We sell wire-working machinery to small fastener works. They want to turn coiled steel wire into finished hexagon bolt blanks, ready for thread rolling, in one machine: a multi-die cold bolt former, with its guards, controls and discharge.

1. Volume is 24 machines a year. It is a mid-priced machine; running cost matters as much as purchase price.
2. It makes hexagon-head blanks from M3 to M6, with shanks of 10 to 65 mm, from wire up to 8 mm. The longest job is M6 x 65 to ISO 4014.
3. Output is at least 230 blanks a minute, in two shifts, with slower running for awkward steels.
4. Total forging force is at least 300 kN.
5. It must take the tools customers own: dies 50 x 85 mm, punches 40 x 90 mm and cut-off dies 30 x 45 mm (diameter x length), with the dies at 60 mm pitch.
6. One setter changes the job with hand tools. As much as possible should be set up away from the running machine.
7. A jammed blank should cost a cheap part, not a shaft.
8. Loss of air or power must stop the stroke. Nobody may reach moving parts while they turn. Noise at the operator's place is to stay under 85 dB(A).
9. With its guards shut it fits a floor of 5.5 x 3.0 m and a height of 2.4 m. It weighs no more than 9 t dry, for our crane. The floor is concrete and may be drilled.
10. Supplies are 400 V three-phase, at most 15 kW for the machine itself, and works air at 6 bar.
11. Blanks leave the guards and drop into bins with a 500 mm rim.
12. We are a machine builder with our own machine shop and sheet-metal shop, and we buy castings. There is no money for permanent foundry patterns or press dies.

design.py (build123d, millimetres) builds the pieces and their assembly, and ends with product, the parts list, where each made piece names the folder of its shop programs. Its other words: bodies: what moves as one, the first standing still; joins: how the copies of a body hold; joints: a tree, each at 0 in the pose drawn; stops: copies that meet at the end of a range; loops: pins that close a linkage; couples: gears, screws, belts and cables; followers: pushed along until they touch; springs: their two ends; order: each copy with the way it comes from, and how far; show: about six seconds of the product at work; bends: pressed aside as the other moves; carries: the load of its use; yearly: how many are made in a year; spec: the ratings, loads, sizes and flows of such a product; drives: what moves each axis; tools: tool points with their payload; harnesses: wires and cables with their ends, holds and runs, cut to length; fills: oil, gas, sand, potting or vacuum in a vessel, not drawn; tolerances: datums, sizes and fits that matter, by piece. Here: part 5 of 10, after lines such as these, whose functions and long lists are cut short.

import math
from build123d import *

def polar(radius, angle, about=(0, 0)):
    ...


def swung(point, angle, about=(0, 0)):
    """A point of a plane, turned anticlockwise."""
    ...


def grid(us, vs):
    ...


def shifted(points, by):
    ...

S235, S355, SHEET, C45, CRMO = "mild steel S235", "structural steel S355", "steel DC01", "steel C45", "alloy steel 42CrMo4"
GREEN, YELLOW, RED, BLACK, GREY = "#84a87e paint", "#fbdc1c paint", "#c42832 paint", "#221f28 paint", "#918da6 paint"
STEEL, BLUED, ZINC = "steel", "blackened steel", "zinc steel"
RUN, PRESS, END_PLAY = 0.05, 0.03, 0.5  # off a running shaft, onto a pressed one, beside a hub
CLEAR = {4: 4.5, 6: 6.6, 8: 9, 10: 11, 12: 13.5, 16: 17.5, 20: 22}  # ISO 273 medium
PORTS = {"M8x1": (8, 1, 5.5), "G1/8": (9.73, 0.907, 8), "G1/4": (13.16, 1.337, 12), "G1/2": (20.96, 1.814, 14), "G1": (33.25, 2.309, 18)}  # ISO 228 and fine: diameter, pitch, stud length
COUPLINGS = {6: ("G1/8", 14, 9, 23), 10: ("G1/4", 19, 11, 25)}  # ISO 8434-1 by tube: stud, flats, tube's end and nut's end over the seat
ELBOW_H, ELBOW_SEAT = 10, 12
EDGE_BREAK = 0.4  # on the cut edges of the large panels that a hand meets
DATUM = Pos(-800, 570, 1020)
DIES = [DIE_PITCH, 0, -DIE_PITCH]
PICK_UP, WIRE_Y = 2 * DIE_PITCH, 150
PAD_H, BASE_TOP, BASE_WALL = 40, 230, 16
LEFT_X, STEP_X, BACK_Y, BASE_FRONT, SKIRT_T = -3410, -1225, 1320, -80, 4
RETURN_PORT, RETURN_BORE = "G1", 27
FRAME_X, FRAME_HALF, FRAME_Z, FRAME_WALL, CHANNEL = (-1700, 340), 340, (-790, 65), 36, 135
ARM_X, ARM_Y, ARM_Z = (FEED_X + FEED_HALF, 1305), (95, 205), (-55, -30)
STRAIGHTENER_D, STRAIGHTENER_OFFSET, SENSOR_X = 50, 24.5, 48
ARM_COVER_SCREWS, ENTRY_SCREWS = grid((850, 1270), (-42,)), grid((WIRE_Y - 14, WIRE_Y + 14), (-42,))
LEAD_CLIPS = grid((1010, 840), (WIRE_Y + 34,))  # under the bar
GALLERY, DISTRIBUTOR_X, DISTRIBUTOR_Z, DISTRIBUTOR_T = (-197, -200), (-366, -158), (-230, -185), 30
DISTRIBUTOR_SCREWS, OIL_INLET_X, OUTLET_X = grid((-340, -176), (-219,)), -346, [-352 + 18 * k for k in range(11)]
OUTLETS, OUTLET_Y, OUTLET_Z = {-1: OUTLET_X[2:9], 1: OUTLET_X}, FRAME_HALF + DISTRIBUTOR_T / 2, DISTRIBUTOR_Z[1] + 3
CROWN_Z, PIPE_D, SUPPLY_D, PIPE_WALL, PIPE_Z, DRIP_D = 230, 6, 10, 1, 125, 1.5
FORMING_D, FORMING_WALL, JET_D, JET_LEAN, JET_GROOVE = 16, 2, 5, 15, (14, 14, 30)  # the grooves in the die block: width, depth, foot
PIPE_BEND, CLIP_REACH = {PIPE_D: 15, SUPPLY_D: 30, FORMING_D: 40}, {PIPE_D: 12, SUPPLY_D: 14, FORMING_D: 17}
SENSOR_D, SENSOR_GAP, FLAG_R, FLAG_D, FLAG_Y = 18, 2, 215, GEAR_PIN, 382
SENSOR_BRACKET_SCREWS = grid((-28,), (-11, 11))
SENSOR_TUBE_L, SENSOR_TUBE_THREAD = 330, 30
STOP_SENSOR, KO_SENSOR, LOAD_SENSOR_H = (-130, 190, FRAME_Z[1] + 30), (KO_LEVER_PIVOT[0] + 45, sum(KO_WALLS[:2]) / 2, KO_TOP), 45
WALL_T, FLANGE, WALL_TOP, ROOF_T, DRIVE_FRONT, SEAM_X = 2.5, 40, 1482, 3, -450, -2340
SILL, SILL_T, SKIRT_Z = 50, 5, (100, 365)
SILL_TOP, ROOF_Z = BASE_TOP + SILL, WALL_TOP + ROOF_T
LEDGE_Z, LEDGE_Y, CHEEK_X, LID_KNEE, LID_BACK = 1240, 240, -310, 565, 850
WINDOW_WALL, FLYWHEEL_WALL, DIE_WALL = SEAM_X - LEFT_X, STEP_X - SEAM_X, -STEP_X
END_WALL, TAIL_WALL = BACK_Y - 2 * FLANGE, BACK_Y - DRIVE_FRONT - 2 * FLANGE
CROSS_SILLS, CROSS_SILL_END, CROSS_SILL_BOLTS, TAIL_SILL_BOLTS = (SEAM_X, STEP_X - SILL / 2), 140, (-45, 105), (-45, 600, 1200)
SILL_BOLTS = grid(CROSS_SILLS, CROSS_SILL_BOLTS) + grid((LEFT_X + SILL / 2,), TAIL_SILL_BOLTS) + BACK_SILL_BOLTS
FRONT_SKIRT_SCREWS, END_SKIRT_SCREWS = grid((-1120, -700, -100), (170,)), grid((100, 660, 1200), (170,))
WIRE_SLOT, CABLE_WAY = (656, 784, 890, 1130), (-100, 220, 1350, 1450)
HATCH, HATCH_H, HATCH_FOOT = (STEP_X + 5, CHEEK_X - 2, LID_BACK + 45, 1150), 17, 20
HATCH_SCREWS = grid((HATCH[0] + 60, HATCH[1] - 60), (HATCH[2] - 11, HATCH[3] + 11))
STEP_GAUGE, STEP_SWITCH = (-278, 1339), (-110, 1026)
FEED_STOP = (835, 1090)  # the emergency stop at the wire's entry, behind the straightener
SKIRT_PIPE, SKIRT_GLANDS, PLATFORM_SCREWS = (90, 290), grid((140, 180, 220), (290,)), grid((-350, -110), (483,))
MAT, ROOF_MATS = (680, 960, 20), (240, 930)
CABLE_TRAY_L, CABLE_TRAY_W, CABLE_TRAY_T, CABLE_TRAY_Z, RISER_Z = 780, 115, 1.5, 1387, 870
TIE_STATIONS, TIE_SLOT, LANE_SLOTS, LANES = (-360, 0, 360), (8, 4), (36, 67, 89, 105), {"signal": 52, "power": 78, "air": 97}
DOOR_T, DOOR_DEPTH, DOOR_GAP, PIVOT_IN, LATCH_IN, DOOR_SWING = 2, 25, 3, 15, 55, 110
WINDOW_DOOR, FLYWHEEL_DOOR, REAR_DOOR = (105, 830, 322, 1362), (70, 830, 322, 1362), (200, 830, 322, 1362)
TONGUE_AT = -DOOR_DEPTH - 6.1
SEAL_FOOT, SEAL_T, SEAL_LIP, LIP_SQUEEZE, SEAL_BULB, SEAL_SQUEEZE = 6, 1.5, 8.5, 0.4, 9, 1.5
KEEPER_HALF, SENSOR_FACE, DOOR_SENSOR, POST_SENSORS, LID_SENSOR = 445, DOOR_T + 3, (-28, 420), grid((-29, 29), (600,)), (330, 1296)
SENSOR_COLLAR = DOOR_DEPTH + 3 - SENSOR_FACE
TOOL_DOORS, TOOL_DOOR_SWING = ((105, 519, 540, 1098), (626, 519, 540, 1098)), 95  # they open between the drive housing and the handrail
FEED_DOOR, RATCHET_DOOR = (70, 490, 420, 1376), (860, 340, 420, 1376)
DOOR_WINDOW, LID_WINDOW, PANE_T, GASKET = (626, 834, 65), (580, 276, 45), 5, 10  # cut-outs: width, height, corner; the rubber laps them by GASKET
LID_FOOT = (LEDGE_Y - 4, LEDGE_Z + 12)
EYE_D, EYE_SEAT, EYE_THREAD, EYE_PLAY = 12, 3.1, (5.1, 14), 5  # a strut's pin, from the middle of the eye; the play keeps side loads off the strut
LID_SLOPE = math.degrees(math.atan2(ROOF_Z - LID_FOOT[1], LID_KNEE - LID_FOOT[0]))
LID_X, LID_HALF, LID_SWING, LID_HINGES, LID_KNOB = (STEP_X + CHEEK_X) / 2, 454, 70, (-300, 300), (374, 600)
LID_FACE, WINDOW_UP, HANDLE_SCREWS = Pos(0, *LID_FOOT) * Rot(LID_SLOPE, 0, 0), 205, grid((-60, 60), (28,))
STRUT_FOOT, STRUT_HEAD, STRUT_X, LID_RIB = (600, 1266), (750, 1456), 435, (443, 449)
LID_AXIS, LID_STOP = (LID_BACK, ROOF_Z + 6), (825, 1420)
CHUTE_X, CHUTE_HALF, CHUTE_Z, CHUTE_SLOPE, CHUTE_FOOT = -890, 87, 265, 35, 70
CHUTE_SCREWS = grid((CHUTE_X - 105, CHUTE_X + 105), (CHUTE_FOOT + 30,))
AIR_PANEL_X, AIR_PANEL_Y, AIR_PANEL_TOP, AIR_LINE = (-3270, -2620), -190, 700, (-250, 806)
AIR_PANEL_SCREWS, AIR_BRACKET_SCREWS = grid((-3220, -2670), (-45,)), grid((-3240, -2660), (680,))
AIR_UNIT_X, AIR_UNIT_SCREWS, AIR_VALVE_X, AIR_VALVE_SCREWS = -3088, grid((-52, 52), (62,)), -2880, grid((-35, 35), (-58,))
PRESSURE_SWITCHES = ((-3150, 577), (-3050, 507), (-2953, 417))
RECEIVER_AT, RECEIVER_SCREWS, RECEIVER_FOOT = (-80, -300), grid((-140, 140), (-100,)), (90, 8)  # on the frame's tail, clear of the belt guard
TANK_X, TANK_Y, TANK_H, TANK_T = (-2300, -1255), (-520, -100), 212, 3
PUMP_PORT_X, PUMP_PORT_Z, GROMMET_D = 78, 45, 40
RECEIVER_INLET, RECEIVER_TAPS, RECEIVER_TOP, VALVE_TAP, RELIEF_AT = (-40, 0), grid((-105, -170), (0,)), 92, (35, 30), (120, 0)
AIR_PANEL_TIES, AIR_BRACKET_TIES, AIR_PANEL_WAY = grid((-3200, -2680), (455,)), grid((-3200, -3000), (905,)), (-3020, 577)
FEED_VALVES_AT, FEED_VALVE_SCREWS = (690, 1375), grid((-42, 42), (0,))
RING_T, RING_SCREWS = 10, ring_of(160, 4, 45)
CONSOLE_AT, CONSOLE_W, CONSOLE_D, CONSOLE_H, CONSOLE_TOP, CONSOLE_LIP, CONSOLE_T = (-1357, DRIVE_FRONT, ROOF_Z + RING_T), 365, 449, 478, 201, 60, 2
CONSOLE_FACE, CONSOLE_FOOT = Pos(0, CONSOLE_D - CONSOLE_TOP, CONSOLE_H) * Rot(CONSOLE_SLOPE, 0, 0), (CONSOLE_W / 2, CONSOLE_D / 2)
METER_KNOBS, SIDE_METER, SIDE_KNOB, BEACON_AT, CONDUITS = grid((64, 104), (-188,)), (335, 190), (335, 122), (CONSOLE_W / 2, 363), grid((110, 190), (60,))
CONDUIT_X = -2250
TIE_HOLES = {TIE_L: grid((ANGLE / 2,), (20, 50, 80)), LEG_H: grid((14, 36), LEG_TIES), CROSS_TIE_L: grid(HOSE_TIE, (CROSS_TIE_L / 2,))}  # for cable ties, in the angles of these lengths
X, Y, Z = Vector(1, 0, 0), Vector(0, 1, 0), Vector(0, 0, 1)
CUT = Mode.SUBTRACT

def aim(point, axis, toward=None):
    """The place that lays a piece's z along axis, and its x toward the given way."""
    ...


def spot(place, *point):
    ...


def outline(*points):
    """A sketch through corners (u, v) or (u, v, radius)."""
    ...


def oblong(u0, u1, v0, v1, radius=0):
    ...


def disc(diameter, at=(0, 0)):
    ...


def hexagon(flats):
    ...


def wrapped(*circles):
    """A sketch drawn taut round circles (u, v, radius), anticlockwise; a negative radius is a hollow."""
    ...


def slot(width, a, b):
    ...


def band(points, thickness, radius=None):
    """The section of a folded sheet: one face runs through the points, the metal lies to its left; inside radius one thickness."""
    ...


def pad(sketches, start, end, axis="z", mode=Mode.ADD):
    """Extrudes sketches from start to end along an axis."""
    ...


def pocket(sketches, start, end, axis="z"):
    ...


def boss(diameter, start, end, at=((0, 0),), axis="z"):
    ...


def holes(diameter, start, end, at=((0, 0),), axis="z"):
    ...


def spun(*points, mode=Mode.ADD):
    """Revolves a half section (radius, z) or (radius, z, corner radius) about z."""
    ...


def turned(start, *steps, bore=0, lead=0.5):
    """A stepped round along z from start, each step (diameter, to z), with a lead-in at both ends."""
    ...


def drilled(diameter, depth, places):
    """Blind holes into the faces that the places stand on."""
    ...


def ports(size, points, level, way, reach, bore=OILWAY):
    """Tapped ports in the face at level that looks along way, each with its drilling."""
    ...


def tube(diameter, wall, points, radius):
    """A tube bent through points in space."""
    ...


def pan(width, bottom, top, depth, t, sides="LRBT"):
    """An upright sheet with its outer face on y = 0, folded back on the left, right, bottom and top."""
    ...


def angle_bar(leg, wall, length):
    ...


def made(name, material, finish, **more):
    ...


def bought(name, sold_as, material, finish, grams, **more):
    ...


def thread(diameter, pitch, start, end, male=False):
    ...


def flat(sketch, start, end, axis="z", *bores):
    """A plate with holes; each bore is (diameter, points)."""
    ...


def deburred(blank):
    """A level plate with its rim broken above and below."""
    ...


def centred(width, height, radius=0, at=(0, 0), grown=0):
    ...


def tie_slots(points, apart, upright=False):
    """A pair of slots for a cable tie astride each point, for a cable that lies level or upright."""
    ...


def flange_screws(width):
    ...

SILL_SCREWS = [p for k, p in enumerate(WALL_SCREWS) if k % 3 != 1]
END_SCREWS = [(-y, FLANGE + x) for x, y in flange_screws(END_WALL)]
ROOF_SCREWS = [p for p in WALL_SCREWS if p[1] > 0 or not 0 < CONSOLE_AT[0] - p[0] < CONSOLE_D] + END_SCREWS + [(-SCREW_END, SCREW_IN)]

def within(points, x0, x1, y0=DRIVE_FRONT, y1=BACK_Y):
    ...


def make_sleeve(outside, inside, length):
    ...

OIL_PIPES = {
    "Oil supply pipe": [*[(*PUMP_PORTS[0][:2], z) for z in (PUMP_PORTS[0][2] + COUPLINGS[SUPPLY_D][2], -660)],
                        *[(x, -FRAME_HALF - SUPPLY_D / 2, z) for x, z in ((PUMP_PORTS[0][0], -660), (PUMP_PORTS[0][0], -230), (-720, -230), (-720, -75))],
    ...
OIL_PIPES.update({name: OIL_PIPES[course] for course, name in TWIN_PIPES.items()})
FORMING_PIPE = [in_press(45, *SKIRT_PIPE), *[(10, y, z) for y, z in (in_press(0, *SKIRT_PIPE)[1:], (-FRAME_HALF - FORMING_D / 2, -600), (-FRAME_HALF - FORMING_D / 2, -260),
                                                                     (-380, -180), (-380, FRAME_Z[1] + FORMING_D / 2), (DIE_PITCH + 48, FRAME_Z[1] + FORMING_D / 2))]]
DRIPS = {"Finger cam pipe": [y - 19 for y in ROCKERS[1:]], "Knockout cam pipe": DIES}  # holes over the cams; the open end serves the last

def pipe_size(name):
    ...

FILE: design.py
@made("Entry guide", C45, BLUED, threads=[thread(18, 1, (SENSOR_X, WIRE_Y, -16), (SENSOR_X, WIRE_Y, -5))])
def make_entry_guide():
    with BuildPart() as guide:
        pad(outline((0, ARM_Z[0]), (14, ARM_Z[0]), (14, -16, 5), (92, -16), (92, 14), (0, 14)), WIRE_Y - 24, WIRE_Y + 24, "y")
        holes(10, 0, 92, [(WIRE_Y, 0)], "x")
        holes(CLEAR[8], 0, 14, ENTRY_SCREWS, "x")
        holes(18, -16, -2, [(SENSOR_X, WIRE_Y)])  # sensor M18x1
    return guide.part


@bought("Sensor nut", "thin lock nut M18 x 1, 24 across flats", "brass", "nickel", 8, threads=[thread(18, 1, 0, 4)])
def make_sensor_nut():
    with BuildPart() as nut:
        pad(hexagon(24), 0, 4)
        holes(18, 0, 4)
    return nut.part


# ---- Sensors of the press
@bought("Door sensor", "fail-safe inductive guard interlock sensor M18 x 60 with collar, PL e, ten in series, 24 V, with M12 connector", "brass", "yellow plastic", 98,
        threads=[thread(SENSOR_D, 1, -SENSOR_COLLAR, 0, True)])
def make_door_sensor():
    with BuildPart() as sensor:
        turned(-60, (12, -45), (SENSOR_D, 0))
        pad(hexagon(24), -SENSOR_COLLAR - 4, -SENSOR_COLLAR)
    return sensor.part


@bought("Proximity sensor", "inductive sensor M18 x 60, 24 V, PNP, with M12 connector", "brass", "nickel", 70, threads=[thread(SENSOR_D, 1, -45, 0, True)])
def make_proximity_sensor():
    with BuildPart() as sensor:
        turned(-60, (12, -45), (SENSOR_D, 0))
    return sensor.part


@bought("Load sensor", "piezo strain switch on an M8 stud, with teach-in load window, 24 V, PNP, with M12 connector", "stainless steel", "stainless steel", 90, threads=[thread(8, 1.25, -12, 0, True)])
def make_load_sensor():
    with BuildPart() as sensor:
        turned(-12, (8, 0), (20, LOAD_SENSOR_H - 15), (12, LOAD_SENSOR_H))
        pad(hexagon(22), 0, 10)
    return sensor.part


@made("Sensor bracket", S235, ZINC)
def make_sensor_bracket():
    with BuildPart() as bracket:
        pad(band([(-42, FRAME_HALF), (0, FRAME_HALF), (0, FLAG_Y + 15)], 3), -20, 20)
        holes(SENSOR_D + 0.5, -3, 0, [(FLAG_Y, 0)], "x")  # sensor bracket M18
        holes(CLEAR[6], FRAME_HALF, FRAME_HALF + 3, SENSOR_BRACKET_SCREWS, "y")
    return bracket.part


@made("Sensor tube", S355, BLUED, threads=[thread(SENSOR_TUBE_THREAD, 1.5, -22, -4, True), thread(SENSOR_D, 1, -SENSOR_TUBE_L, 19 - SENSOR_TUBE_L)])
def make_sensor_tube():
    """It carries a sensor through the frame's wall, to the head of the safety bolt; the lead leaves by its bore."""
    with BuildPart() as holder:
        turned(-SENSOR_TUBE_L, (25, -22), (SENSOR_TUBE_THREAD, -4), (27.5, 0), (38, 14), bore=16, lead=1)
        holes(SENSOR_D, -SENSOR_TUBE_L, 22 - SENSOR_TUBE_L)
        pocket([oblong(16, 20, -20, 20), oblong(-20, -16, -20, 20)], 4, 14)
    return holder.part


# ---- Bearing oil
def tube_nut(diameter, seat, at=(0, 0)):
    """The neck and union nut of a cutting-ring joint along z, in which the tube ends at seat."""
    _, flats, start, end = COUPLINGS[diameter]
    boss(diameter + 5, seat - 3, seat + 2, [at])
    pad(Pos(*at) * hexagon(flats), seat + 2, seat + end - start)
    holes(diameter, seat, seat + end - start, [at])


def stud(size):
    diameter, pitch, length = PORTS[size]
    return [thread(diameter, pitch, -length, 0, True)]


def pipe_coupling(diameter):
    size, flats, seat, _ = COUPLINGS[diameter]
    with BuildPart() as coupling:
        turned(-PORTS[size][2], (PORTS[size][0], 1))
        pad(hexagon(flats), 0, seat - 3)
        tube_nut(diameter, seat)
        holes(diameter - 2 * PIPE_WALL, -PORTS[size][2], seat)
    return coupling.part


@bought("Pipe coupling 6", "straight stud coupling ISO 8434-1, tube 6, G1/8, with seal, cutting ring and nut", "steel C45", ZINC, 25, threads=stud("G1/8"))
def make_pipe_coupling_6():
    return pipe_coupling(PIPE_D)


@bought("Pipe coupling 10", "straight stud coupling ISO 8434-1, tube 10, G1/4, with seal, cutting ring and nut", "steel C45", ZINC, 50, threads=stud("G1/4"))
def make_pipe_coupling_10():
    return pipe_coupling(SUPPLY_D)


@bought("Pipe elbow", "swivel elbow ISO 8434-1, tube 6, G1/8, with seal, cutting ring and nut", "steel C45", ZINC, 55,
        threads=[thread(*PORTS["G1/8"][:2], (-ELBOW_H - PORTS["G1/8"][2], 0, 0), (-ELBOW_H, 0, 0), True)])
def make_pipe_elbow():
    diameter, _, length = PORTS["G1/8"]
    with BuildPart() as elbow:
        pad(centred(18, 18, 3), -ELBOW_H, ELBOW_H, "x")
        pad(hexagon(14), ELBOW_H, ELBOW_H + 5, "x")
        boss(diameter, -ELBOW_H - length, 0, axis="x")
        tube_nut(PIPE_D, ELBOW_SEAT)
        holes(5, -ELBOW_H - length, 3, axis="x")
        holes(4, 0, ELBOW_SEAT)
    return elbow.part


def distributor(side):
    """A block of metering valves, joined through its back to the frame's gallery; the front one takes the supply pipe."""
    back, middle, front = (side * (FRAME_HALF + DISTRIBUTOR_T * f) for f in (0, 0.5, 1))
    with BuildPart() as block:
        pad(oblong(*DISTRIBUTOR_X, *DISTRIBUTOR_Z, 2), *sorted((back, front)), "y")
        for diameter, x in [(PIPE_D, x) for x in OUTLETS[side]] + [(SUPPLY_D, OIL_INLET_X)] * (side < 0):
            tube_nut(diameter, OUTLET_Z, (x, middle))
            holes(diameter - 2 * PIPE_WALL, GALLERY[1], OUTLET_Z, [(x, middle)])
        holes(10, DISTRIBUTOR_X[0] + 6, DISTRIBUTOR_X[1] - 6, [(middle, GALLERY[1])], "x")
        holes(8, *sorted((back, middle)), [GALLERY], "y")
        holes(16, *sorted((back, back + 1.5 * side)), [GALLERY], "y")
        holes(CLEAR[6], *sorted((back, front)), DISTRIBUTOR_SCREWS, "y")
        holes(11, *sorted((middle, front)), DISTRIBUTOR_SCREWS, "y")
    return block.part


@bought("Front distributor", "oil distributor, inlet for tube 10, 7 metered outlets for tube 6, 10 bar", "aluminium", "aluminium", 900)
def make_front_distributor():
    return distributor(-1)


@bought("Rear distributor", "oil distributor, 11 metered outlets for tube 6, 10 bar", "aluminium", "aluminium", 950)
def make_rear_distributor():
    return distributor(1)


@bought("Gallery O-ring", "ORING 12x2", "rubber NBR", "black rubber", 0.2)
def make_gallery_o_ring():
    with BuildPart() as ring:
        Torus(7, 1)
    return ring.part


def make_oil_pipe(name):
    diameter, course = pipe_size(name), OIL_PIPES[name]
    x, _, z = course[-1]
    with BuildPart() as pipe:
        tube(diameter, PIPE_WALL, course, PIPE_BEND[diameter])
        if name in DRIPS:
            holes(DRIP_D, z - diameter, z, grid((x,), DRIPS[name]))
    return pipe.part


def make_pipe_clip(diameter):
    r, tail = diameter / 2, CLIP_REACH[diameter] + 6
    with BuildPart() as clip:
        pad(outline((-r, 1), (-r, diameter, r), (r, diameter, r), (r, 0, 2), (tail, 0), (tail, 1), (r + 1, 1, 1), (r + 1, diameter + 1, r + 1), (-r - 1, diameter + 1, r + 1), (-r - 1, 1)), -5, 5, "y")
        holes(CLEAR[4], 0, 1, [(CLIP_REACH[diameter], 0)])
    return clip.part


@bought("Screw plug", "taper screw plug DIN906 R1/8, steel, hexagon socket 5", "steel C45", BLUED, 3, threads=stud("G1/8"))
def make_screw_plug():
    with BuildPart() as plug:
        turned(-PORTS["G1/8"][2], (PORTS["G1/8"][0], 0))
        pocket(hexagon(5), -4, 0)
    return plug.part


@bought("Grease nipple", "grease nipple DIN 71412 A, M8 x 1", "steel C45", ZINC, 4, threads=stud("M8x1"))
def make_grease_nipple():
    diameter, _, length = PORTS["M8x1"]
    with BuildPart() as nipple:
        spun((1, -length), (diameter / 2, -length), (diameter / 2, 3), (2.3, 5), (2.3, 6), (3.25, 7.5), (2, 10), (0, 10), (0, 8), (1, 8))
        pad(hexagon(9) - disc(4), 0, 3)
    return nipple.part


@made("Oil return pipe", S235, ZINC, threads=stud(RETURN_PORT))
def make_oil_return_pipe():
    diameter, _, length = PORTS[RETURN_PORT]
    with BuildPart() as pipe:
        turned(-length, (diameter, 50), bore=RETURN_BORE)
    return pipe.part


@bought("Return grommet", "rubber grommet for a 40 hole in 3 sheet, bore 32, NBR", "rubber NBR", "black rubber", 9)
def make_return_grommet():
    with BuildPart() as grommet:
        turned(-3, (GROMMET_D + 7, 0), (GROMMET_D, TANK_T), (GROMMET_D + 2.5, TANK_T + 3), bore=32.4, lead=1)
    return grommet.part


# ---- Sills and skirts
def sill(x0, x1, y0, y1):
    """Square tube between its corners, drilled for the base's bolts and tapped for the walls' screws."""
    with BuildPart() as bar:
        section, run = ((y0, y1), (x0, x1, "x")) if x1 - x0 > SILL else ((x0, x1), (y0, y1, "y"))
        pad(oblong(*section, BASE_TOP, SILL_TOP, 2 * SILL_T), *run)
        pocket(oblong(section[0] + SILL_T, section[1] - SILL_T, BASE_TOP + SILL_T, SILL_TOP - SILL_T, SILL_T), *run)
        for diameter, low, points in ((CLEAR[10], BASE_TOP, SILL_BOLTS), (18, SILL_TOP - SILL_T, SILL_BOLTS), (8, SILL_TOP - SILL_T, SILL_SCREWS)):
            if within(points, x0, x1, y0, y1):
                holes(diameter, low, SILL_TOP, within(points, x0, x1, y0, y1))
    return bar.part


@made("Front sill", S235, BLACK)
def make_front_sill():
    return sill(LEFT_X, STEP_X, DRIVE_FRONT, DRIVE_FRONT + SILL)


@made("Back sill", S235, BLACK)
def make_back_sill():
    return sill(LEFT_X, 0, BACK_Y - SILL, BACK_Y)


@made("Tail sill", S235, BLACK)
def make_tail_sill():
    return sill(LEFT_X, LEFT_X + SILL, DRIVE_FRONT + SILL, BACK_Y - SILL)


@made("Cross sill", S235, BLACK)
def make_cross_sill():
    return sill(SEAM_X - SILL / 2, SEAM_X + SILL / 2, DRIVE_FRONT + SILL, CROSS_SILL_END)


@made("Front skirt", S235, BLACK)
def make_front_skirt():
    with BuildPart() as skirt:
        pan(DIE_WALL, *SKIRT_Z, FLANGE, SKIRT_T, "T")
        pocket(centred(2 * CHUTE_HALF + 20, 90, 5, (CHUTE_X - STEP_X, CHUTE_Z + 30)), 0, SKIRT_T, "y")
        holes(CLEAR[10], 0, SKIRT_T, shifted(FRONT_SKIRT_SCREWS, (-STEP_X, 0)), "y")
        holes(8, SKIRT_Z[1] - SKIRT_T, SKIRT_Z[1], flange_screws(DIE_WALL)[::2])
    return skirt.part


@made("End skirt", S235, BLACK)
def make_end_skirt():
    low, top = SKIRT_Z
    with BuildPart() as skirt:
        pad(oblong(SKIRT_T, BACK_Y - SILL, low, top - 2 * SKIRT_T), -SKIRT_T, 0, "x")
        pad(band([(0, low), (0, top), (-FLANGE, top)], SKIRT_T), FLANGE + 1, BACK_Y - SILL, "y")
        holes(CLEAR[10], -SKIRT_T, 0, END_SKIRT_SCREWS, "x")
        holes(8, top - SKIRT_T, top, END_SCREWS[::2])
        holes(FORMING_D + 1, -SKIRT_T, 0, [SKIRT_PIPE], "x")
        holes(22.3, -SKIRT_T, 0, SKIRT_GLANDS, "x")
    return skirt.part


@made("Floor guard", SHEET, BLACK)
def make_floor_guard():  # under the overhang, with a way for the works' air hose
    return flat(oblong(LEFT_X + 15, SEAM_X + 10, DRIVE_FRONT + 15, BASE_FRONT - 3, 5), BASE_TOP - 2, BASE_TOP, "z", (24, [(AIR_UNIT_X - 192, AIR_LINE[0])]))


@made("Forming oil pipe", S235, ZINC)
def make_forming_oil_pipe():  # a jet points down at the work before each die's mouth
    x, _, z = FORMING_PIPE[-1]
    with BuildPart() as pipe:
        tube(FORMING_D, FORMING_WALL, FORMING_PIPE, PIPE_BEND[FORMING_D])
        drilled(JET_D, FORMING_D, [Pos(x, y, z) * Rot(0, JET_LEAN, 0) for y in DIES])
    return pipe.part


# ---- Walls and roof
def doorway(left, width, bottom, top):
    return oblong(left - DOOR_GAP, left + width + DOOR_GAP, bottom - DOOR_GAP, top + DOOR_GAP)


def doorway_edges(panel):
    """The straight edges of the openings in a wall's outer face."""
    skin = panel.faces().sort_by(Axis.Y)[0]
    return [edge for rim in skin.inner_wires() for edge in rim.edges().filter_by(GeomType.LINE)]


def wall(width, bottom, openings):
    with BuildPart() as panel:
        pan(width, bottom, WALL_TOP, FLANGE, WALL_T)
        pocket(openings, 0, WALL_T, "y")
        chamfer(doorway_edges(panel), EDGE_BREAK)
        holes(CLEAR[8], bottom, bottom + WALL_T, flange_screws(width)[::2])
        holes(6, WALL_TOP - WALL_T, WALL_TOP, flange_screws(width))
    return panel.part


@made("Window wall", SHEET, GREEN)
def make_window_wall():
    return wall(WINDOW_WALL, SILL_TOP, doorway(*WINDOW_DOOR))


@made("Flywheel wall", SHEET, GREEN)
def make_flywheel_wall():
    return wall(FLYWHEEL_WALL, SILL_TOP, doorway(*FLYWHEEL_DOOR))


@made("Rear wall", SHEET, GREEN)
def make_rear_wall():
    return wall(DIE_WALL, SILL_TOP, doorway(*REAR_DOOR))


@made("Tail wall", SHEET, GREEN)
def make_tail_wall():
    return wall(TAIL_WALL, SILL_TOP, oblong(BACK_Y - FLANGE - CABLE_WAY[1], BACK_Y - FLANGE - CABLE_WAY[0], *CABLE_WAY[2:], 10))


@made("End wall", SHEET, GREEN)
def make_end_wall():
    beside = [Pos(-FLANGE, 0) * opening for opening in (oblong(*WIRE_SLOT), disc(22.3, FEED_STOP))]
    return wall(END_WALL, SKIRT_Z[1], [doorway(*FEED_DOOR), doorway(*RATCHET_DOOR), *beside])


@made("Wire slot plate", SHEET, BLACK)
def make_wire_slot_plate():  # closes the slot before the feed rolls, but for the wire, the straightener's bar and the lead under it
    (left, right, low, top), (y, z) = WIRE_SLOT, tuple(DATUM.position)[1:]
    (near, far), (under, over), lead = (y + ARM_Y[0] - 3, y + ARM_Y[1] + 3), (z + ARM_Z[0] - 3, z + ARM_Z[1] + 3), y + LEAD_CLIPS[0][1] - 14
    with BuildPart() as plate:
        pad(oblong(left - 8, right + 8, low - 10, top + 10, 4), -WALL_T - 2, -WALL_T, "x")
        pocket(outline((near, under), (lead, under), (lead, under - 17, 5), (far, under - 17, 5), (far, over), (near, over)), -WALL_T - 2, -WALL_T, "x")
        holes(16, -WALL_T - 2, -WALL_T, [(y + WIRE_Y, z)], "x")
    return plate.part


@made("Die wall", SHEET, GREEN)
def make_die_wall():
    t, upstand, (left, right) = WALL_T, CHEEK_X - STEP_X, TOOL_DOORS
    with BuildPart() as panel:
        pan(DIE_WALL, SKIRT_Z[1], WALL_TOP, FLANGE, t, "RBT")
        pocket(oblong(0, upstand, LEDGE_Z - 6 * t, WALL_TOP), 0, FLANGE, "y")
        pad(band([(LEDGE_Y + 10, LEDGE_Z), (0, LEDGE_Z), (0, LEDGE_Z - 7 * t)], t, 4 * t), 0, upstand - 1, "x")
        pocket(doorway(left[0], right[0] + right[1] - left[0], *left[2:]), 0, t, "y")
        chamfer(doorway_edges(panel), EDGE_BREAK)
        holes(CLEAR[8], SKIRT_Z[1], SKIRT_Z[1] + t, flange_screws(DIE_WALL)[::2])
        holes(6, WALL_TOP - t, WALL_TOP, flange_screws(DIE_WALL)[2:])
    return panel.part


@made("Step wall", SHEET, GREEN)
def make_step_wall():
    front, inner = DRIVE_FRONT + FLANGE, STEP_X - WALL_T
    with BuildPart() as panel:
        pad(outline((front, SILL_TOP), (FLANGE, SILL_TOP), (FLANGE, LEDGE_Z - 10, 10), (LID_BACK - 100, LEDGE_Z - 10), (LID_BACK, WALL_TOP - 60), (BACK_Y - FLANGE, WALL_TOP - 60),
                    (BACK_Y - FLANGE, WALL_TOP - 10), (front, WALL_TOP - 10)), inner, STEP_X, "x")
        pad(band([(STEP_X, WALL_TOP - 10), (STEP_X, WALL_TOP), (STEP_X - FLANGE, WALL_TOP)], WALL_T), front, BACK_Y - FLANGE, "y")
        holes(22.3, inner, STEP_X, [STEP_GAUGE, STEP_SWITCH], "x")
        holes(8, inner, STEP_X, [STRUT_FOOT], "x")
        holes(12, inner, STEP_X, [LID_STOP], "x")
        holes(6, inner, STEP_X, PLATFORM_SCREWS, "x")
    return panel.part


@made("Cheek wall", SHEET, GREEN)
def make_cheek_wall():
    side = outline((WALL_T, LEDGE_Z - 10), (LID_KNEE + 80, LEDGE_Z - 10), (LID_BACK, WALL_TOP - 60), (LID_BACK, WALL_TOP), (FLANGE + 1, WALL_TOP), (FLANGE + 1, WALL_TOP - 6), (WALL_T, WALL_TOP - 6))
    return flat(side, CHEEK_X, CHEEK_X + WALL_T, "x", (8, [STRUT_FOOT]), (12, [LID_STOP]), (SENSOR_D + 0.3, [LID_SENSOR]), (4, shifted(FEED_VALVE_SCREWS, FEED_VALVES_AT)))


def console_on_roof(points):
    return [(CONSOLE_AT[0] - v, CONSOLE_AT[1] + u) for u, v in shifted(points, CONSOLE_FOOT)]


@made("Motor roof", SHEET, GREEN)
def make_motor_roof():
    return deburred(flat(oblong(LEFT_X, SEAM_X - 1, DRIVE_FRONT, BACK_Y, 4), WALL_TOP, ROOF_Z, "z", (CLEAR[6], within(ROOF_SCREWS, LEFT_X, SEAM_X))))


@made("Crank roof", SHEET, GREEN)
def make_crank_roof():
    plan = oblong(SEAM_X + 1, STEP_X - 20, DRIVE_FRONT, BACK_Y, 4) + oblong(SEAM_X + 10, STEP_X, DRIVE_FRONT, LID_BACK, 4)
    return deburred(flat(plan, WALL_TOP, ROOF_Z, "z", (CLEAR[6], within(ROOF_SCREWS, SEAM_X, STEP_X)),
                         (CLEAR[8], console_on_roof(RING_SCREWS)), (32.3, [(CONDUIT_X, DRIVE_FRONT + u) for u, _ in CONDUITS])))


@made("Feed roof", SHEET, GREEN)
def make_feed_roof():
    with BuildPart() as roof:
        add(deburred(flat(outline((CHEEK_X, 0), (0, 0, 4), (0, BACK_Y, 4), (STEP_X - 18, BACK_Y), (STEP_X - 18, LID_BACK + 1), (CHEEK_X, LID_BACK + 1)), WALL_TOP, ROOF_Z)))
        pocket(oblong(HATCH[0] + 20, HATCH[1] - 20, HATCH[2] + 20, HATCH[3] - 20, 10), WALL_TOP, ROOF_Z)  # over the side drive
        holes(CLEAR[6], WALL_TOP, ROOF_Z, within(ROOF_SCREWS, STEP_X, 0))
        holes(6, WALL_TOP, ROOF_Z, HATCH_SCREWS)
    return roof.part


@made("Roof hatch", SHEET, GREEN)
def make_roof_hatch():
    width, (front, back), foot = HATCH[1] - HATCH[0], HATCH[2:], HATCH_H - DOOR_T
    with BuildPart() as hatch:
        pan(width, front + 2 * DOOR_T, back - 2 * DOOR_T, HATCH_H, DOOR_T, "LR")
        for fold in ([(0, front + 3 * DOOR_T), (0, front), (foot, front), (foot, front - HATCH_FOOT)], [(foot, back + HATCH_FOOT), (foot, back), (0, back), (0, back - 3 * DOOR_T)]):
            pad(band(fold, DOOR_T), 2 * DOOR_T, width - 2 * DOOR_T, "x")
        holes(CLEAR[6], foot, HATCH_H, shifted(HATCH_SCREWS, (-HATCH[0], 0)), "y")
    return hatch.part


def make_angle(leg, length):
    with BuildPart() as bar:
        angle_bar(leg, leg / 10, length)
        for axis in "xy" * (length in TIE_HOLES):
            holes(5, 0, leg / 10, TIE_HOLES[length], axis)
    return bar.part


@made("Cable tray", SHEET, GREEN)
def make_cable_tray():
    t = CABLE_TRAY_T
    with BuildPart() as tray:
        pad(band([(0, 30), (0, -t), (CABLE_TRAY_W, -t), (CABLE_TRAY_W, 10)], t), -CABLE_TRAY_L / 2, CABLE_TRAY_L / 2, "x")
        pocket([centred(*TIE_SLOT, 1, at) for at in grid(TIE_STATIONS, LANE_SLOTS)], -t, 0)
    return tray.part


@made("Sound mat", "foam", "dark grey foam")
def make_sound_mat():  # self-adhesive, with an oil-proof skin
    return flat(centred(*MAT[:2], 10), 0, MAT[2])


# ---- Doors. A leaf hangs on its left edge, with z = 0 at half its height; turned over, it hangs on the right.
def leaf(door, window=None):
    _, width, bottom, top = door
    half = (top - bottom) / 2
    with BuildPart() as panel:
        pan(width, -half, half, DOOR_DEPTH, DOOR_T)
        holes(10.2, -half, half, [(PIVOT_IN, DOOR_DEPTH / 2)])
        latch_holes(width - LATCH_IN)
        if window:
            pocket(centred(*window, (width / 2, 0)), 0, DOOR_T, "y")
    return panel.part


def latch_holes(at):
    holes(16.2, 0, DOOR_T, [(at, 0)], "y")
    holes(6.2, 0, DOOR_T, grid((at,), (-45, 45)), "y")


@made("Window door", SHEET, GREEN)
def make_window_door():
    return leaf(WINDOW_DOOR, DOOR_WINDOW)


@made("Service door", SHEET, GREEN)
def make_service_door():
    return leaf(FLYWHEEL_DOOR)


@made("Tool door", SHEET, GREEN)
def make_tool_door():
    return leaf(TOOL_DOORS[0])


@made("Feed door", SHEET, GREEN)
def make_feed_door():
    return leaf(FEED_DOOR)


@made("Ratchet door", SHEET, GREEN)
def make_ratchet_door():
    return leaf(RATCHET_DOOR)


@made("Door keeper", SHEET, GREEN)
def make_door_keeper():  # the leaf's stop and its latch's catch, with an ear for the interlock at either end
    back, (x, z) = DOOR_DEPTH + 3, DOOR_SENSOR
    with BuildPart() as keeper:
        pad(band([(35, WALL_T + 3), (13, WALL_T + 3), (13, back), (-15, back)], 3), -KEEPER_HALF, KEEPER_HALF)
        pad([centred(44, 36, 5, (x + 4, side * z)) for side in (-1, 1)], DOOR_DEPTH, back, "y")
        holes(SENSOR_D + 0.3, DOOR_DEPTH, back, grid((x,), (-z, z)), "y")
    return keeper.part


@made("Door post", SHEET, GREEN)
def make_door_post():
    _, _, bottom, top = TOOL_DOORS[0]
    foot, back = WALL_T + 3, DOOR_DEPTH + 3
    with BuildPart() as post:
        pad(band([(foot, bottom - 38), (foot, bottom - 13), (back, bottom - 13), (back, top + 13), (foot, top + 13), (foot, top + 38)], 3), -18, 18, "x")
        pad(slot(36, *POST_SENSORS), DOOR_DEPTH, back, "y")
        holes(SENSOR_D + 0.3, DOOR_DEPTH, back, POST_SENSORS, "y")
    return post.part


def seal_frame(section, width, half):
    """A strip that runs round a leaf with mitred corners; its section counts outward from the leaf's edge and inward from its face."""
    path = Wire.make_polygon([(width, 0, 0), (width, 0, half), (0, 0, half), (0, 0, -half), (width, 0, -half)])
    sweep(Pos(width, 0, 0) * section, path, transition=Transition.RIGHT)


def lip_section():
    """The lip strip as it lies against a shut leaf, from the flange that it wipes and the face that it sticks to."""
    return outline((DOOR_GAP, 0), (DOOR_GAP + SEAL_FOOT, 0), (DOOR_GAP + SEAL_FOOT, SEAL_T), (DOOR_GAP + 1, SEAL_T),
                   (SEAL_T - LIP_SQUEEZE, 5), (SEAL_T - LIP_SQUEEZE, SEAL_LIP), (-LIP_SQUEEZE, SEAL_LIP), (-LIP_SQUEEZE, 4))


def doorway_seal(door, leaves=1):
    """Its foot sticks behind the wall; its lip wipes the flanges of the leaf, and is snipped out at the pivots."""
    _, width, bottom, top = door
    width, half, foot = leaves * (width + 2) - 2, (top - bottom) / 2, WALL_T + SEAL_T
    with BuildPart() as seal:
        seal_frame(Pos(0, WALL_T) * lip_section(), width, half)
        pocket([oblong(x - 13, x + 13, foot, DOOR_DEPTH) for x in (PIVOT_IN, width - PIVOT_IN)[:leaves]], -2 * half, 2 * half)
    return seal.part


def round_doorway(door, leaves=1):
    return 2 * (leaves * door[1] + door[3] - door[2]) + 8 * (DOOR_GAP + SEAL_FOOT)


def lip_strip(name, length):
    return bought(name, f"self-adhesive lip strip NBR 9 x 8.5, {length} long", "rubber NBR", "black rubber", round(0.024 * length), flexible=True)


@lip_strip("Door seal", round_doorway(WINDOW_DOOR))
def make_door_seal():
    return doorway_seal(WINDOW_DOOR)


@lip_strip("Tool door seal", round_doorway(TOOL_DOORS[0], 2))
def make_tool_door_seal():
    return doorway_seal(TOOL_DOORS[0], 2)


@lip_strip("Feed door seal", round_doorway(FEED_DOOR))
def make_feed_door_seal():
    return doorway_seal(FEED_DOOR)


@lip_strip("Ratchet door seal", round_doorway(RATCHET_DOOR))
def make_ratchet_door_seal():
    return doorway_seal(RATCHET_DOOR)


PIVOT_HINGE, LATCH, BUTT_HINGE = "concealed weld-on pivot hinge, pin 10", "key-locking flush panel latch 135 x 28, quarter turn, grip 28", "weld-on butt hinge 60 x 44, pin 6"


@bought("Pivot pin", PIVOT_HINGE, S235, GREEN, 70)
def make_pivot_pin():
    with BuildPart() as pin:
        pad(centred(24, 20), -DOOR_GAP - 14, -DOOR_GAP - SEAL_FOOT - 1)
        pad(centred(24, 16), -DOOR_GAP - 14, -DOOR_GAP)  # bridges the foot of the door's seal
        turned(-DOOR_GAP, (16, -0.1), (10 - RUN, 14))
    return pin.part


@bought("Pivot socket", PIVOT_HINGE, S235, GREEN, 14)
def make_pivot_socket():
    return make_sleeve(16.5, 10, 13)


@bought("Latch plate", LATCH, "zinc alloy", "chrome", 130, threads=[thread(16, 2, -20, -2, True)])
def make_latch_plate():
    with BuildPart() as plate:
        pad(centred(28, 135, 4), 0, 5)
        pocket(centred(20, 120, 3), 3, 5)
        boss(16, -20, 0)
        boss(6, -4, 0, grid((0,), (-45, 45)))
        holes(10.1, -20, 5)
    return plate.part


@bought("Latch handle", LATCH, "zinc alloy", "chrome", 70, threads=[thread(4, 0.7, TONGUE_AT + 0.2, TONGUE_AT + 10)])
def make_latch_handle():
    with BuildPart() as handle:
        turned(TONGUE_AT + 3, (10, 3.1), (18, 5.2), lead=0)
        pad(centred(6, 6, 1), TONGUE_AT + 0.2, TONGUE_AT + 3)
        holes(4, TONGUE_AT, TONGUE_AT + 11)
        pad(centred(15, 84, 4), 5.2, 10)
        boss(12, 10, 11)  # lock cylinder
        pocket(centred(1.6, 7), 6, 11)
    return handle.part


@bought("Latch tongue", LATCH, "steel C45", ZINC, 31, threads=[thread(4, 0.7, TONGUE_AT + 0.2, TONGUE_AT + 8, True)])
def make_latch_tongue():
    with BuildPart() as tongue:
        blade = slot(18, (0, 0), (LATCH_IN - 12, 0))
        pad(blade, TONGUE_AT, TONGUE_AT + 1)
        extrude(Pos(0, 0, TONGUE_AT + 1) * blade, 2, taper=68)  # its ramps draw the leaf onto the seal
        boss(16, TONGUE_AT, -20.1)
        holes(10.1, TONGUE_AT + 3, 0)
        pocket(centred(6, 6, 1), TONGUE_AT, 0)
        turned(TONGUE_AT - 2.2, (9, TONGUE_AT), (4, TONGUE_AT + 8))  # its captive screw
        pocket(hexagon(2.5), TONGUE_AT - 2.2, TONGUE_AT - 0.8)
    return tongue.part


def hinge_leaf(side, knuckles):
    """A leaf that lies on y = 0; the pin is along z, 6 in front of it."""
    pad(oblong(*sorted((side * 6.5, side * 22)), -3, 0), -30, 30)
    for start, end in knuckles:
        pad([disc(11.8, (0, -6)), oblong(*sorted((side * 2, side * 8)), -3, 0)], start, end)


@bought("Hinge pin leaf", BUTT_HINGE, S235, GREEN, 55)
def make_hinge_pin_leaf():
    with BuildPart() as half:
        hinge_leaf(-1, ((-30, -15.1), (15.1, 30)))
        boss(6 - RUN, -16, 16, [(0, -6)])
    return half.part


@bought("Hinge eye leaf", BUTT_HINGE, S235, GREEN, 42)
def make_hinge_eye_leaf():
    with BuildPart() as half:
        hinge_leaf(1, ((-15, 15),))
        holes(6, -15, 15, [(0, -6)])
    return half.part


def pane(window):
    return flat(centred(*window, grown=-5), -PANE_T / 2, PANE_T / 2)


def glazing_strip(window, sheet):
    with BuildPart() as strip:
        pad(centred(*window, grown=GASKET) - centred(*window, grown=-12), -6, 6)
        pocket(centred(*window, grown=2 * GASKET) - centred(*window), -sheet / 2, sheet / 2)
        pocket(centred(*window, grown=-5), -PANE_T / 2, PANE_T / 2)
    return strip.part


@made("Door pane", "PC", "clear")
def make_door_pane():
    return pane(DOOR_WINDOW)


@made("Lid pane", "PC", "clear")
def make_lid_pane():
    return pane(LID_WINDOW)


@bought("Door glazing strip", "H glazing strip NBR 22 x 12, 2810 long", "rubber NBR", "black rubber", 700, flexible=True)
def make_door_glazing_strip():
    return glazing_strip(DOOR_WINDOW, DOOR_T)


@bought("Lid glazing strip", "H glazing strip NBR 22 x 12, 1640 long", "rubber NBR", "black rubber", 400, flexible=True)
def make_lid_glazing_strip():
    return glazing_strip(LID_WINDOW, WALL_T)


# ---- Lid over the tools
@made("Lid", SHEET, GREEN)
def make_lid():
    with BuildPart() as lid:
        pad(band([(LID_BACK - 1, ROOF_Z), (LID_KNEE, ROOF_Z), LID_FOOT, (LID_FOOT[0], LEDGE_Z)], WALL_T), -LID_HALF, LID_HALF, "x")
        extrude([LID_FACE * s for s in (centred(*LID_WINDOW, (0, WINDOW_UP)), *(disc(CLEAR[8], p) for p in HANDLE_SCREWS))], WALL_T, both=True, mode=CUT)
        holes(CLEAR[10], WALL_TOP, ROOF_Z, [LID_KNOB])
    return lid.part


@made("Lid rib", S235, GREEN)
def make_lid_rib():
    foot = tuple(spot(LID_FACE, 0, 10, -WALL_T))[1:]
    knee, under = LID_KNEE + WALL_T * math.tan(math.radians(LID_SLOPE / 2)), ROOF_Z - WALL_T
    tail, level = shifted([swung(LID_STOP, LID_SWING, LID_AXIS)], (7, 6.1))[0]  # the tail meets the stop pin
    side = outline(foot, (foot[0] + 50, foot[1]), (knee + 15, under - 45, 40), (LID_BACK - 70, under - 45), (LID_BACK - 45, level), (tail, level, 3), (tail, under - 12, 6),
                   (LID_BACK - 5, under - 12), (LID_BACK - 15, under), (knee, under, 4))
    return flat(side, 0, LID_RIB[1] - LID_RIB[0], "x", (16, [STRUT_HEAD]))


LID_SEAL_L = 880


@lip_strip("Lid seal", LID_SEAL_L)
def make_lid_seal():  # on the ledge, behind the lid's foot
    return flat(Pos(LID_FOOT[0] + WALL_T, LEDGE_Z) * lip_section(), -LID_SEAL_L / 2, LID_SEAL_L / 2, "x")


@bought("Lid handle", "bow handle 120, M8", "polyamide", "black plastic", 75, threads=[thread(8, 1.25, (x, 0, 0), (x, 0, 14)) for x, _ in HANDLE_SCREWS])
def make_lid_handle():
    posts = [(x, 0) for x, _ in HANDLE_SCREWS]
    with BuildPart() as handle:
        boss(16, 0, 42, posts)
        boss(18, -70, 70, [(0, 46)], "x")
        for x, _ in posts:
            boss(26, x - 12, x + 12, [(0, 46)], "x")
        holes(8, 0, 16, posts)
    return handle.part


@bought("Lid knob", "ball knob 25 on a stem 50, M10", "polyamide and steel", "black plastic", 45, threads=[thread(10, 1.5, -14, 0, True)])
def make_lid_knob():
    with BuildPart() as knob:
        spun((0, -14), (5, -14), (5, 0), (16, 0), (16, 12), (5, 16), (5, 40), (12.5, 40, 7), (12.5, 64, 12), (0, 64))
    return knob.part

STRUT, STRUT_STROKE, STRUT_L = "lid strut, gas filled, 8/18, stroke 120, 300 N, eyes 12", 120, math.dist(STRUT_FOOT, STRUT_HEAD)


@bought("Strut tube", STRUT, "steel C45", "black paint", 170)
def make_strut_tube():
    with BuildPart() as strut:
        turned(14, (18, 190), lead=2)
        pad(wrapped((0, 0, 11), (0, 12, 8)), -3, 3, "x")
        holes(EYE_D + 0.1, -3, 3, axis="x")
        holes(8.1, 30, 190)
        holes(14.1, 30, 44 + STRUT_STROKE)
    return strut.part


@bought("Strut rod", STRUT, "steel C45", "chrome", 80)
def make_strut_rod():
    with BuildPart() as rod:
        turned(34, (14, 44), (8, STRUT_L - 14))
        pad(wrapped((0, STRUT_L - 12, 8), (0, STRUT_L, 11)), -3, 3, "x")
        holes(EYE_D + 0.1, -3, 3, [(0, STRUT_L)], "x")
    return rod.part


@made("Strut pin", S235, GREEN, threads=[thread(10, 1.5, *EYE_THREAD, True)])
def make_strut_pin():
    """Its spigot is welded into a wall, or its body into a rib of the lid; a nut keeps the strut's eye on."""
    reach = CHEEK_X - LID_X - STRUT_X
    with BuildPart() as pin:
        turned(-reach - WALL_T, (8, -reach), (16, -EYE_SEAT - EYE_PLAY), (EYE_D, EYE_SEAT), (7.7, EYE_THREAD[0]), (10, EYE_THREAD[1]))
    return pin.part


# ---- Discharge chute
@made("Chute", SHEET, BLACK)
def make_chute():
    with BuildPart() as chute:
        pad(band([(-CHUTE_HALF, 45), (-CHUTE_HALF, 0), (CHUTE_HALF, 0), (CHUTE_HALF, 45)], 2), -140, 850, "y")
        pocket(oblong(605, 705, 11, 60, 5), -CHUTE_HALF, 2 - CHUTE_HALF, "x")  # lets in the bolts from the frame's funnel
    return chute.part


@made("Chute foot", S235, BLACK)
def make_chute_foot():
    knee = (CHUTE_FOOT, CHUTE_Z + CHUTE_FOOT * math.tan(math.radians(CHUTE_SLOPE)))
    with BuildPart() as foot:
        pad(band([polar(60, CHUTE_SLOPE, knee), knee, (CHUTE_FOOT, BASE_TOP), (CHUTE_FOOT + 50, BASE_TOP)], 4), -CHUTE_HALF, CHUTE_HALF, "x")
        pad(oblong(-125, 125, CHUTE_FOOT + 12, CHUTE_FOOT + 50), BASE_TOP, BASE_TOP + 4)
        holes(CLEAR[10], BASE_TOP, BASE_TOP + 4, shifted(CHUTE_SCREWS, (-CHUTE_X, 0)))
    return foot.part


# ---- Air panel
@made("Air panel", S235, RED)
def make_air_panel():
    face = AIR_PANEL_Y
    with BuildPart() as panel:
        pad(band([(face, AIR_PANEL_TOP), (face, BASE_TOP), (-15, BASE_TOP)], 6), *AIR_PANEL_X, "x")
        holes(CLEAR[10], BASE_TOP, BASE_TOP + 6, AIR_PANEL_SCREWS)
        holes(CLEAR[8], face, face + 6, AIR_BRACKET_SCREWS, "y")
        holes(CLEAR[6], face, face + 6, [p for at in PRESSURE_SWITCHES for p in shifted(grid((-20, 20), (0,)), at)], "y")
        holes(20, face, face + 6, [AIR_PANEL_WAY], "y")
        pocket(tie_slots(AIR_PANEL_TIES, 16), face, face + 6, "y")
    return panel.part


@made("Air bracket", S235, "#5f7a6e paint")
def make_air_bracket():
    units = shifted(AIR_UNIT_SCREWS, (AIR_UNIT_X, AIR_LINE[1])) + shifted(AIR_VALVE_SCREWS, (AIR_VALVE_X, AIR_LINE[1]))
    blank = oblong(*AIR_PANEL_X, AIR_PANEL_TOP - 40, 940, 8) - tie_slots(AIR_BRACKET_TIES, 16)
    return flat(blank, AIR_PANEL_Y + 6, AIR_PANEL_Y + 12, "y", (8, AIR_BRACKET_SCREWS + units), (34, [(AIR_UNIT_X, AIR_LINE[1])]))


AIR_REACH, VALVE_INLET = AIR_PANEL_Y + 6 - AIR_LINE[0], AIR_UNIT_X + 140 - AIR_VALVE_X


NIPPLE_L, NIPPLES = 24, {"Air service unit": aim((0, 36, 0), Y), "Air receiver": Pos(*RECEIVER_INLET, RECEIVER_TOP), "Clutch valve": aim((50, 0, 0), X), "Air union body": Pos(0, 0, 96)}


def hose_nipple(unit):
    """A G1/2 nipple in the unit's port, with the union nut for a hose 12 x 8."""
    place = NIPPLES[unit]
    extrude(place * hexagon(24), 8)
    extrude(place * hexagon(19), NIPPLE_L)
    drilled(8, NIPPLE_L, [place * Pos(0, 0, NIPPLE_L)])


def m12_socket(place):
    """The male half of an M12 connector, IEC 61076-2-101, whose mouth is at the place."""
    extrude(place * disc(12), -14)
    drilled(8.2, 9, [place])


VALVE_SOCKET, SWITCH_SOCKET, FEED_SOCKET = aim((-24, 0, 113), Z), aim((-51, -30, 0), -X), aim((-12, 12, 53), Z)
FEED_PORTS = {"supply": aim((35, 12, 22), X), "press": aim((18, -30, 28), -Y), "lift": aim((-6, -30, 28), -Y), "pawl": aim((20, -15, 40), Z)}


@bought("Feed valves", "valve block, one 5/2 and one 3/2 solenoid valve, push-in ports, silencers, 24 V 2 x 2 W, M12 connector", "aluminium", "aluminium", 380)
def make_feed_valves():
    with BuildPart() as block:
        pad(centred(98, 24, 4), 0, 4)
        pad(centred(70, 60, 3), 0, 40)
        holes(CLEAR[4], 0, 4, FEED_VALVE_SCREWS)
        m12_socket(FEED_SOCKET)
        drilled(8, 12, list(FEED_PORTS.values()))
    return block.part


@bought("Air service unit", "air filter with lockable shut-off, regulator and lubricator G1/2 with gauge, 10 bar, 3000 L/min", "aluminium", "aluminium", 2900,
        threads=[thread(*PORTS["G1/2"][:2], (side * 140, 0, 0), (side * 124, 0, 0)) for side in (-1, 1)])
def make_air_service_unit():
    with BuildPart() as unit:
        pad([centred(72, 72, 10, (x, 0)) for x in (-104, 0, 104)], -30, 32)
        boss(44, -104, 104, axis="x")
        for x, section in ((-104, [(0, -198), (7, -198), (7, -178), (31, -178, 18), (31, -55), (35, -55), (35, -30), (0, -30)]),
                           (0, [(0, -105), (20, -105, 5), (20, -70), (30, -55), (30, -30), (0, -30)]),
                           (104, [(0, -198), (7, -198), (7, -178), (31, -178, 18), (31, -55), (35, -55), (35, 32), (20, 45), (20, 110, 14), (0, 110)])):
            revolve(Pos(x, 0, 0) * (Plane.XZ * outline(*section)), Axis((x, 0, 0), Z))
        pad(slot(16, (-118, 0), (-90, 0)), 32, 52)  # shut-off knob, with an eye for a padlock
        holes(7, -8, 8, [(-118, 43)], "y")
        boss(14, 30, 45, [(20, -20)])
        boss(52, -34, -8, [(20, 64)], "y")  # gauge
        pad([oblong(x - 9, x + 9, -25, 25) for x, _ in AIR_UNIT_SCREWS], 0, AIR_REACH, "y")
        pad([oblong(x - 9, x + 9, 0, 75) for x, _ in AIR_UNIT_SCREWS], AIR_REACH - 6, AIR_REACH, "y")
        holes(CLEAR[8], AIR_REACH - 6, AIR_REACH, AIR_UNIT_SCREWS, "y")
        holes(15, -140, 140, axis="x")
        drilled(PORTS["G1/2"][0], 18, [aim(way * 140, way) for way in (-X, X)])
        ports("G1/2", [(0, 0)], 36, Y, 36, 12)  # to the receiver
        hose_nipple("Air service unit")
    return unit.part


@bought("Clutch valve", "press safety valve 3/2, twin monitored spools, G1/2, 24 V 2 x 11 W, M12 connector", "aluminium", "aluminium", 2100,
        threads=[thread(*PORTS["G1/2"][:2], (VALVE_INLET - PORTS["G1/2"][2], 0, 0), (VALVE_INLET, 0, 0), True), thread(*PORTS["G1/8"][:2], (*VALVE_TAP, -45), (*VALVE_TAP, -35))])
def make_clutch_valve():
    stud, _, stud_l = PORTS["G1/2"]
    with BuildPart() as valve:
        pad(centred(100, 90, 6), -36, AIR_REACH, "y")
        pad(oblong(-50, 50, -70, 0), AIR_REACH - 6, AIR_REACH, "y")
        pad([centred(38, 46, 5, (x, 0)) for x in (-24, 24)], 45, 100)  # coils
        boss(40, -125, -45, [(0, -8)])  # silencer
        boss(32, VALVE_INLET, 0, axis="x")
        boss(stud, VALVE_INLET - stud_l, VALVE_INLET, axis="x")
        holes(15, VALVE_INLET - stud_l, 50, axis="x")
        holes(20.96, 34, 50, axis="x")  # G1/2 port
        hose_nipple("Clutch valve")
        ports("G1/8", [VALVE_TAP], -45, -Z, 20, 4)
        m12_socket(VALVE_SOCKET)
        holes(CLEAR[8], AIR_REACH - 6, AIR_REACH, AIR_VALVE_SCREWS, "y")
    return valve.part


AIR_INLET = (21, 2.5, [(14, 0, 0), (-52, 0, 0), (-52, 0, -432)], 42)  # outside, wall, course, bend


@made("Air inlet pipe", S235, ZINC, threads=[thread(20.96, 1.814, (0, 0, 0), (14, 0, 0), True)])
def make_air_inlet_pipe():
    with BuildPart() as pipe:
        tube(*AIR_INLET)
    return pipe.part


@bought("Pressure switch", "pressure switch 1 to 10 bar, G1/8, 1 NO, M12 connector", "steel and plastic", "white paint", 420,
        threads=[thread(6, 1, (x, 0, 0), (x, -12, 0)) for x in (-20, 20)] + [thread(*PORTS["G1/8"][:2], (60, -30, 0), (50, -30, 0))])
def make_pressure_switch():
    with BuildPart() as switch:
        pad(centred(76, 56, 6), -60, 0, "y")
        boss(19, 38, 60, [(-30, 0)], "x")
        ports("G1/8", [(-30, 0)], 60, X, 20, 3)
        m12_socket(SWITCH_SOCKET)
        holes(6, -14, 0, grid((-20, 20), (0,)), "y")
    return switch.part


@bought("Air receiver", "air receiver 8 L, 11 bar, G1/2, with feet, safety valve and drain cock", S235, RED, 6500,
        threads=[thread(*PORTS["G1/8"][:2], (*at, RECEIVER_TOP), (*at, RECEIVER_TOP - 10)) for at in RECEIVER_TAPS])
def make_air_receiver():
    with BuildPart() as receiver:
        revolve(outline((-230, 0), (230, 0), (230, 80, 45), (-230, 80, 45)), Axis.X)
        sole, foot = RECEIVER_FOOT
        pad([oblong(x - 20, x + 20, -25, 25) for x, _ in RECEIVER_SCREWS], -sole, -70, "y")
        pad([oblong(x - 20, x + 20, z - 16, 0) for x, z in RECEIVER_SCREWS], -sole, foot - sole, "y")
        boss(32, 70, RECEIVER_TOP, [RECEIVER_INLET, *RECEIVER_TAPS])
        boss(18, -100, -70)  # drain cock
        pad(Pos(*RELIEF_AT) * hexagon(19), 78, RECEIVER_TOP)
        boss(16, RECEIVER_TOP, RECEIVER_TOP + 36, [RELIEF_AT])  # safety valve
        revolve(outline((-226, 0), (226, 0), (226, 76, 41), (-226, 76, 41)), Axis.X, mode=CUT)
        holes(CLEAR[10], -sole, foot - sole, RECEIVER_SCREWS, "y")
        holes(PORTS["G1/2"][0], 60, RECEIVER_TOP, [RECEIVER_INLET])
        holes(PORTS["G1/8"][0], 60, RECEIVER_TOP, RECEIVER_TAPS)
        hose_nipple("Air receiver")
    return receiver.part


# ---- Oil tank
def trough(y_from_to, top, t):
    return band([(y_from_to[0], top), (y_from_to[0], 0), (y_from_to[1], 0), (y_from_to[1], top)], t)


def trough_end(y_from_to, top, t):
    return flat(outline((y_from_to[0], top), (y_from_to[0], 0, 2 * t), (y_from_to[1], 0, 2 * t), (y_from_to[1], top)), 0, t, "x")
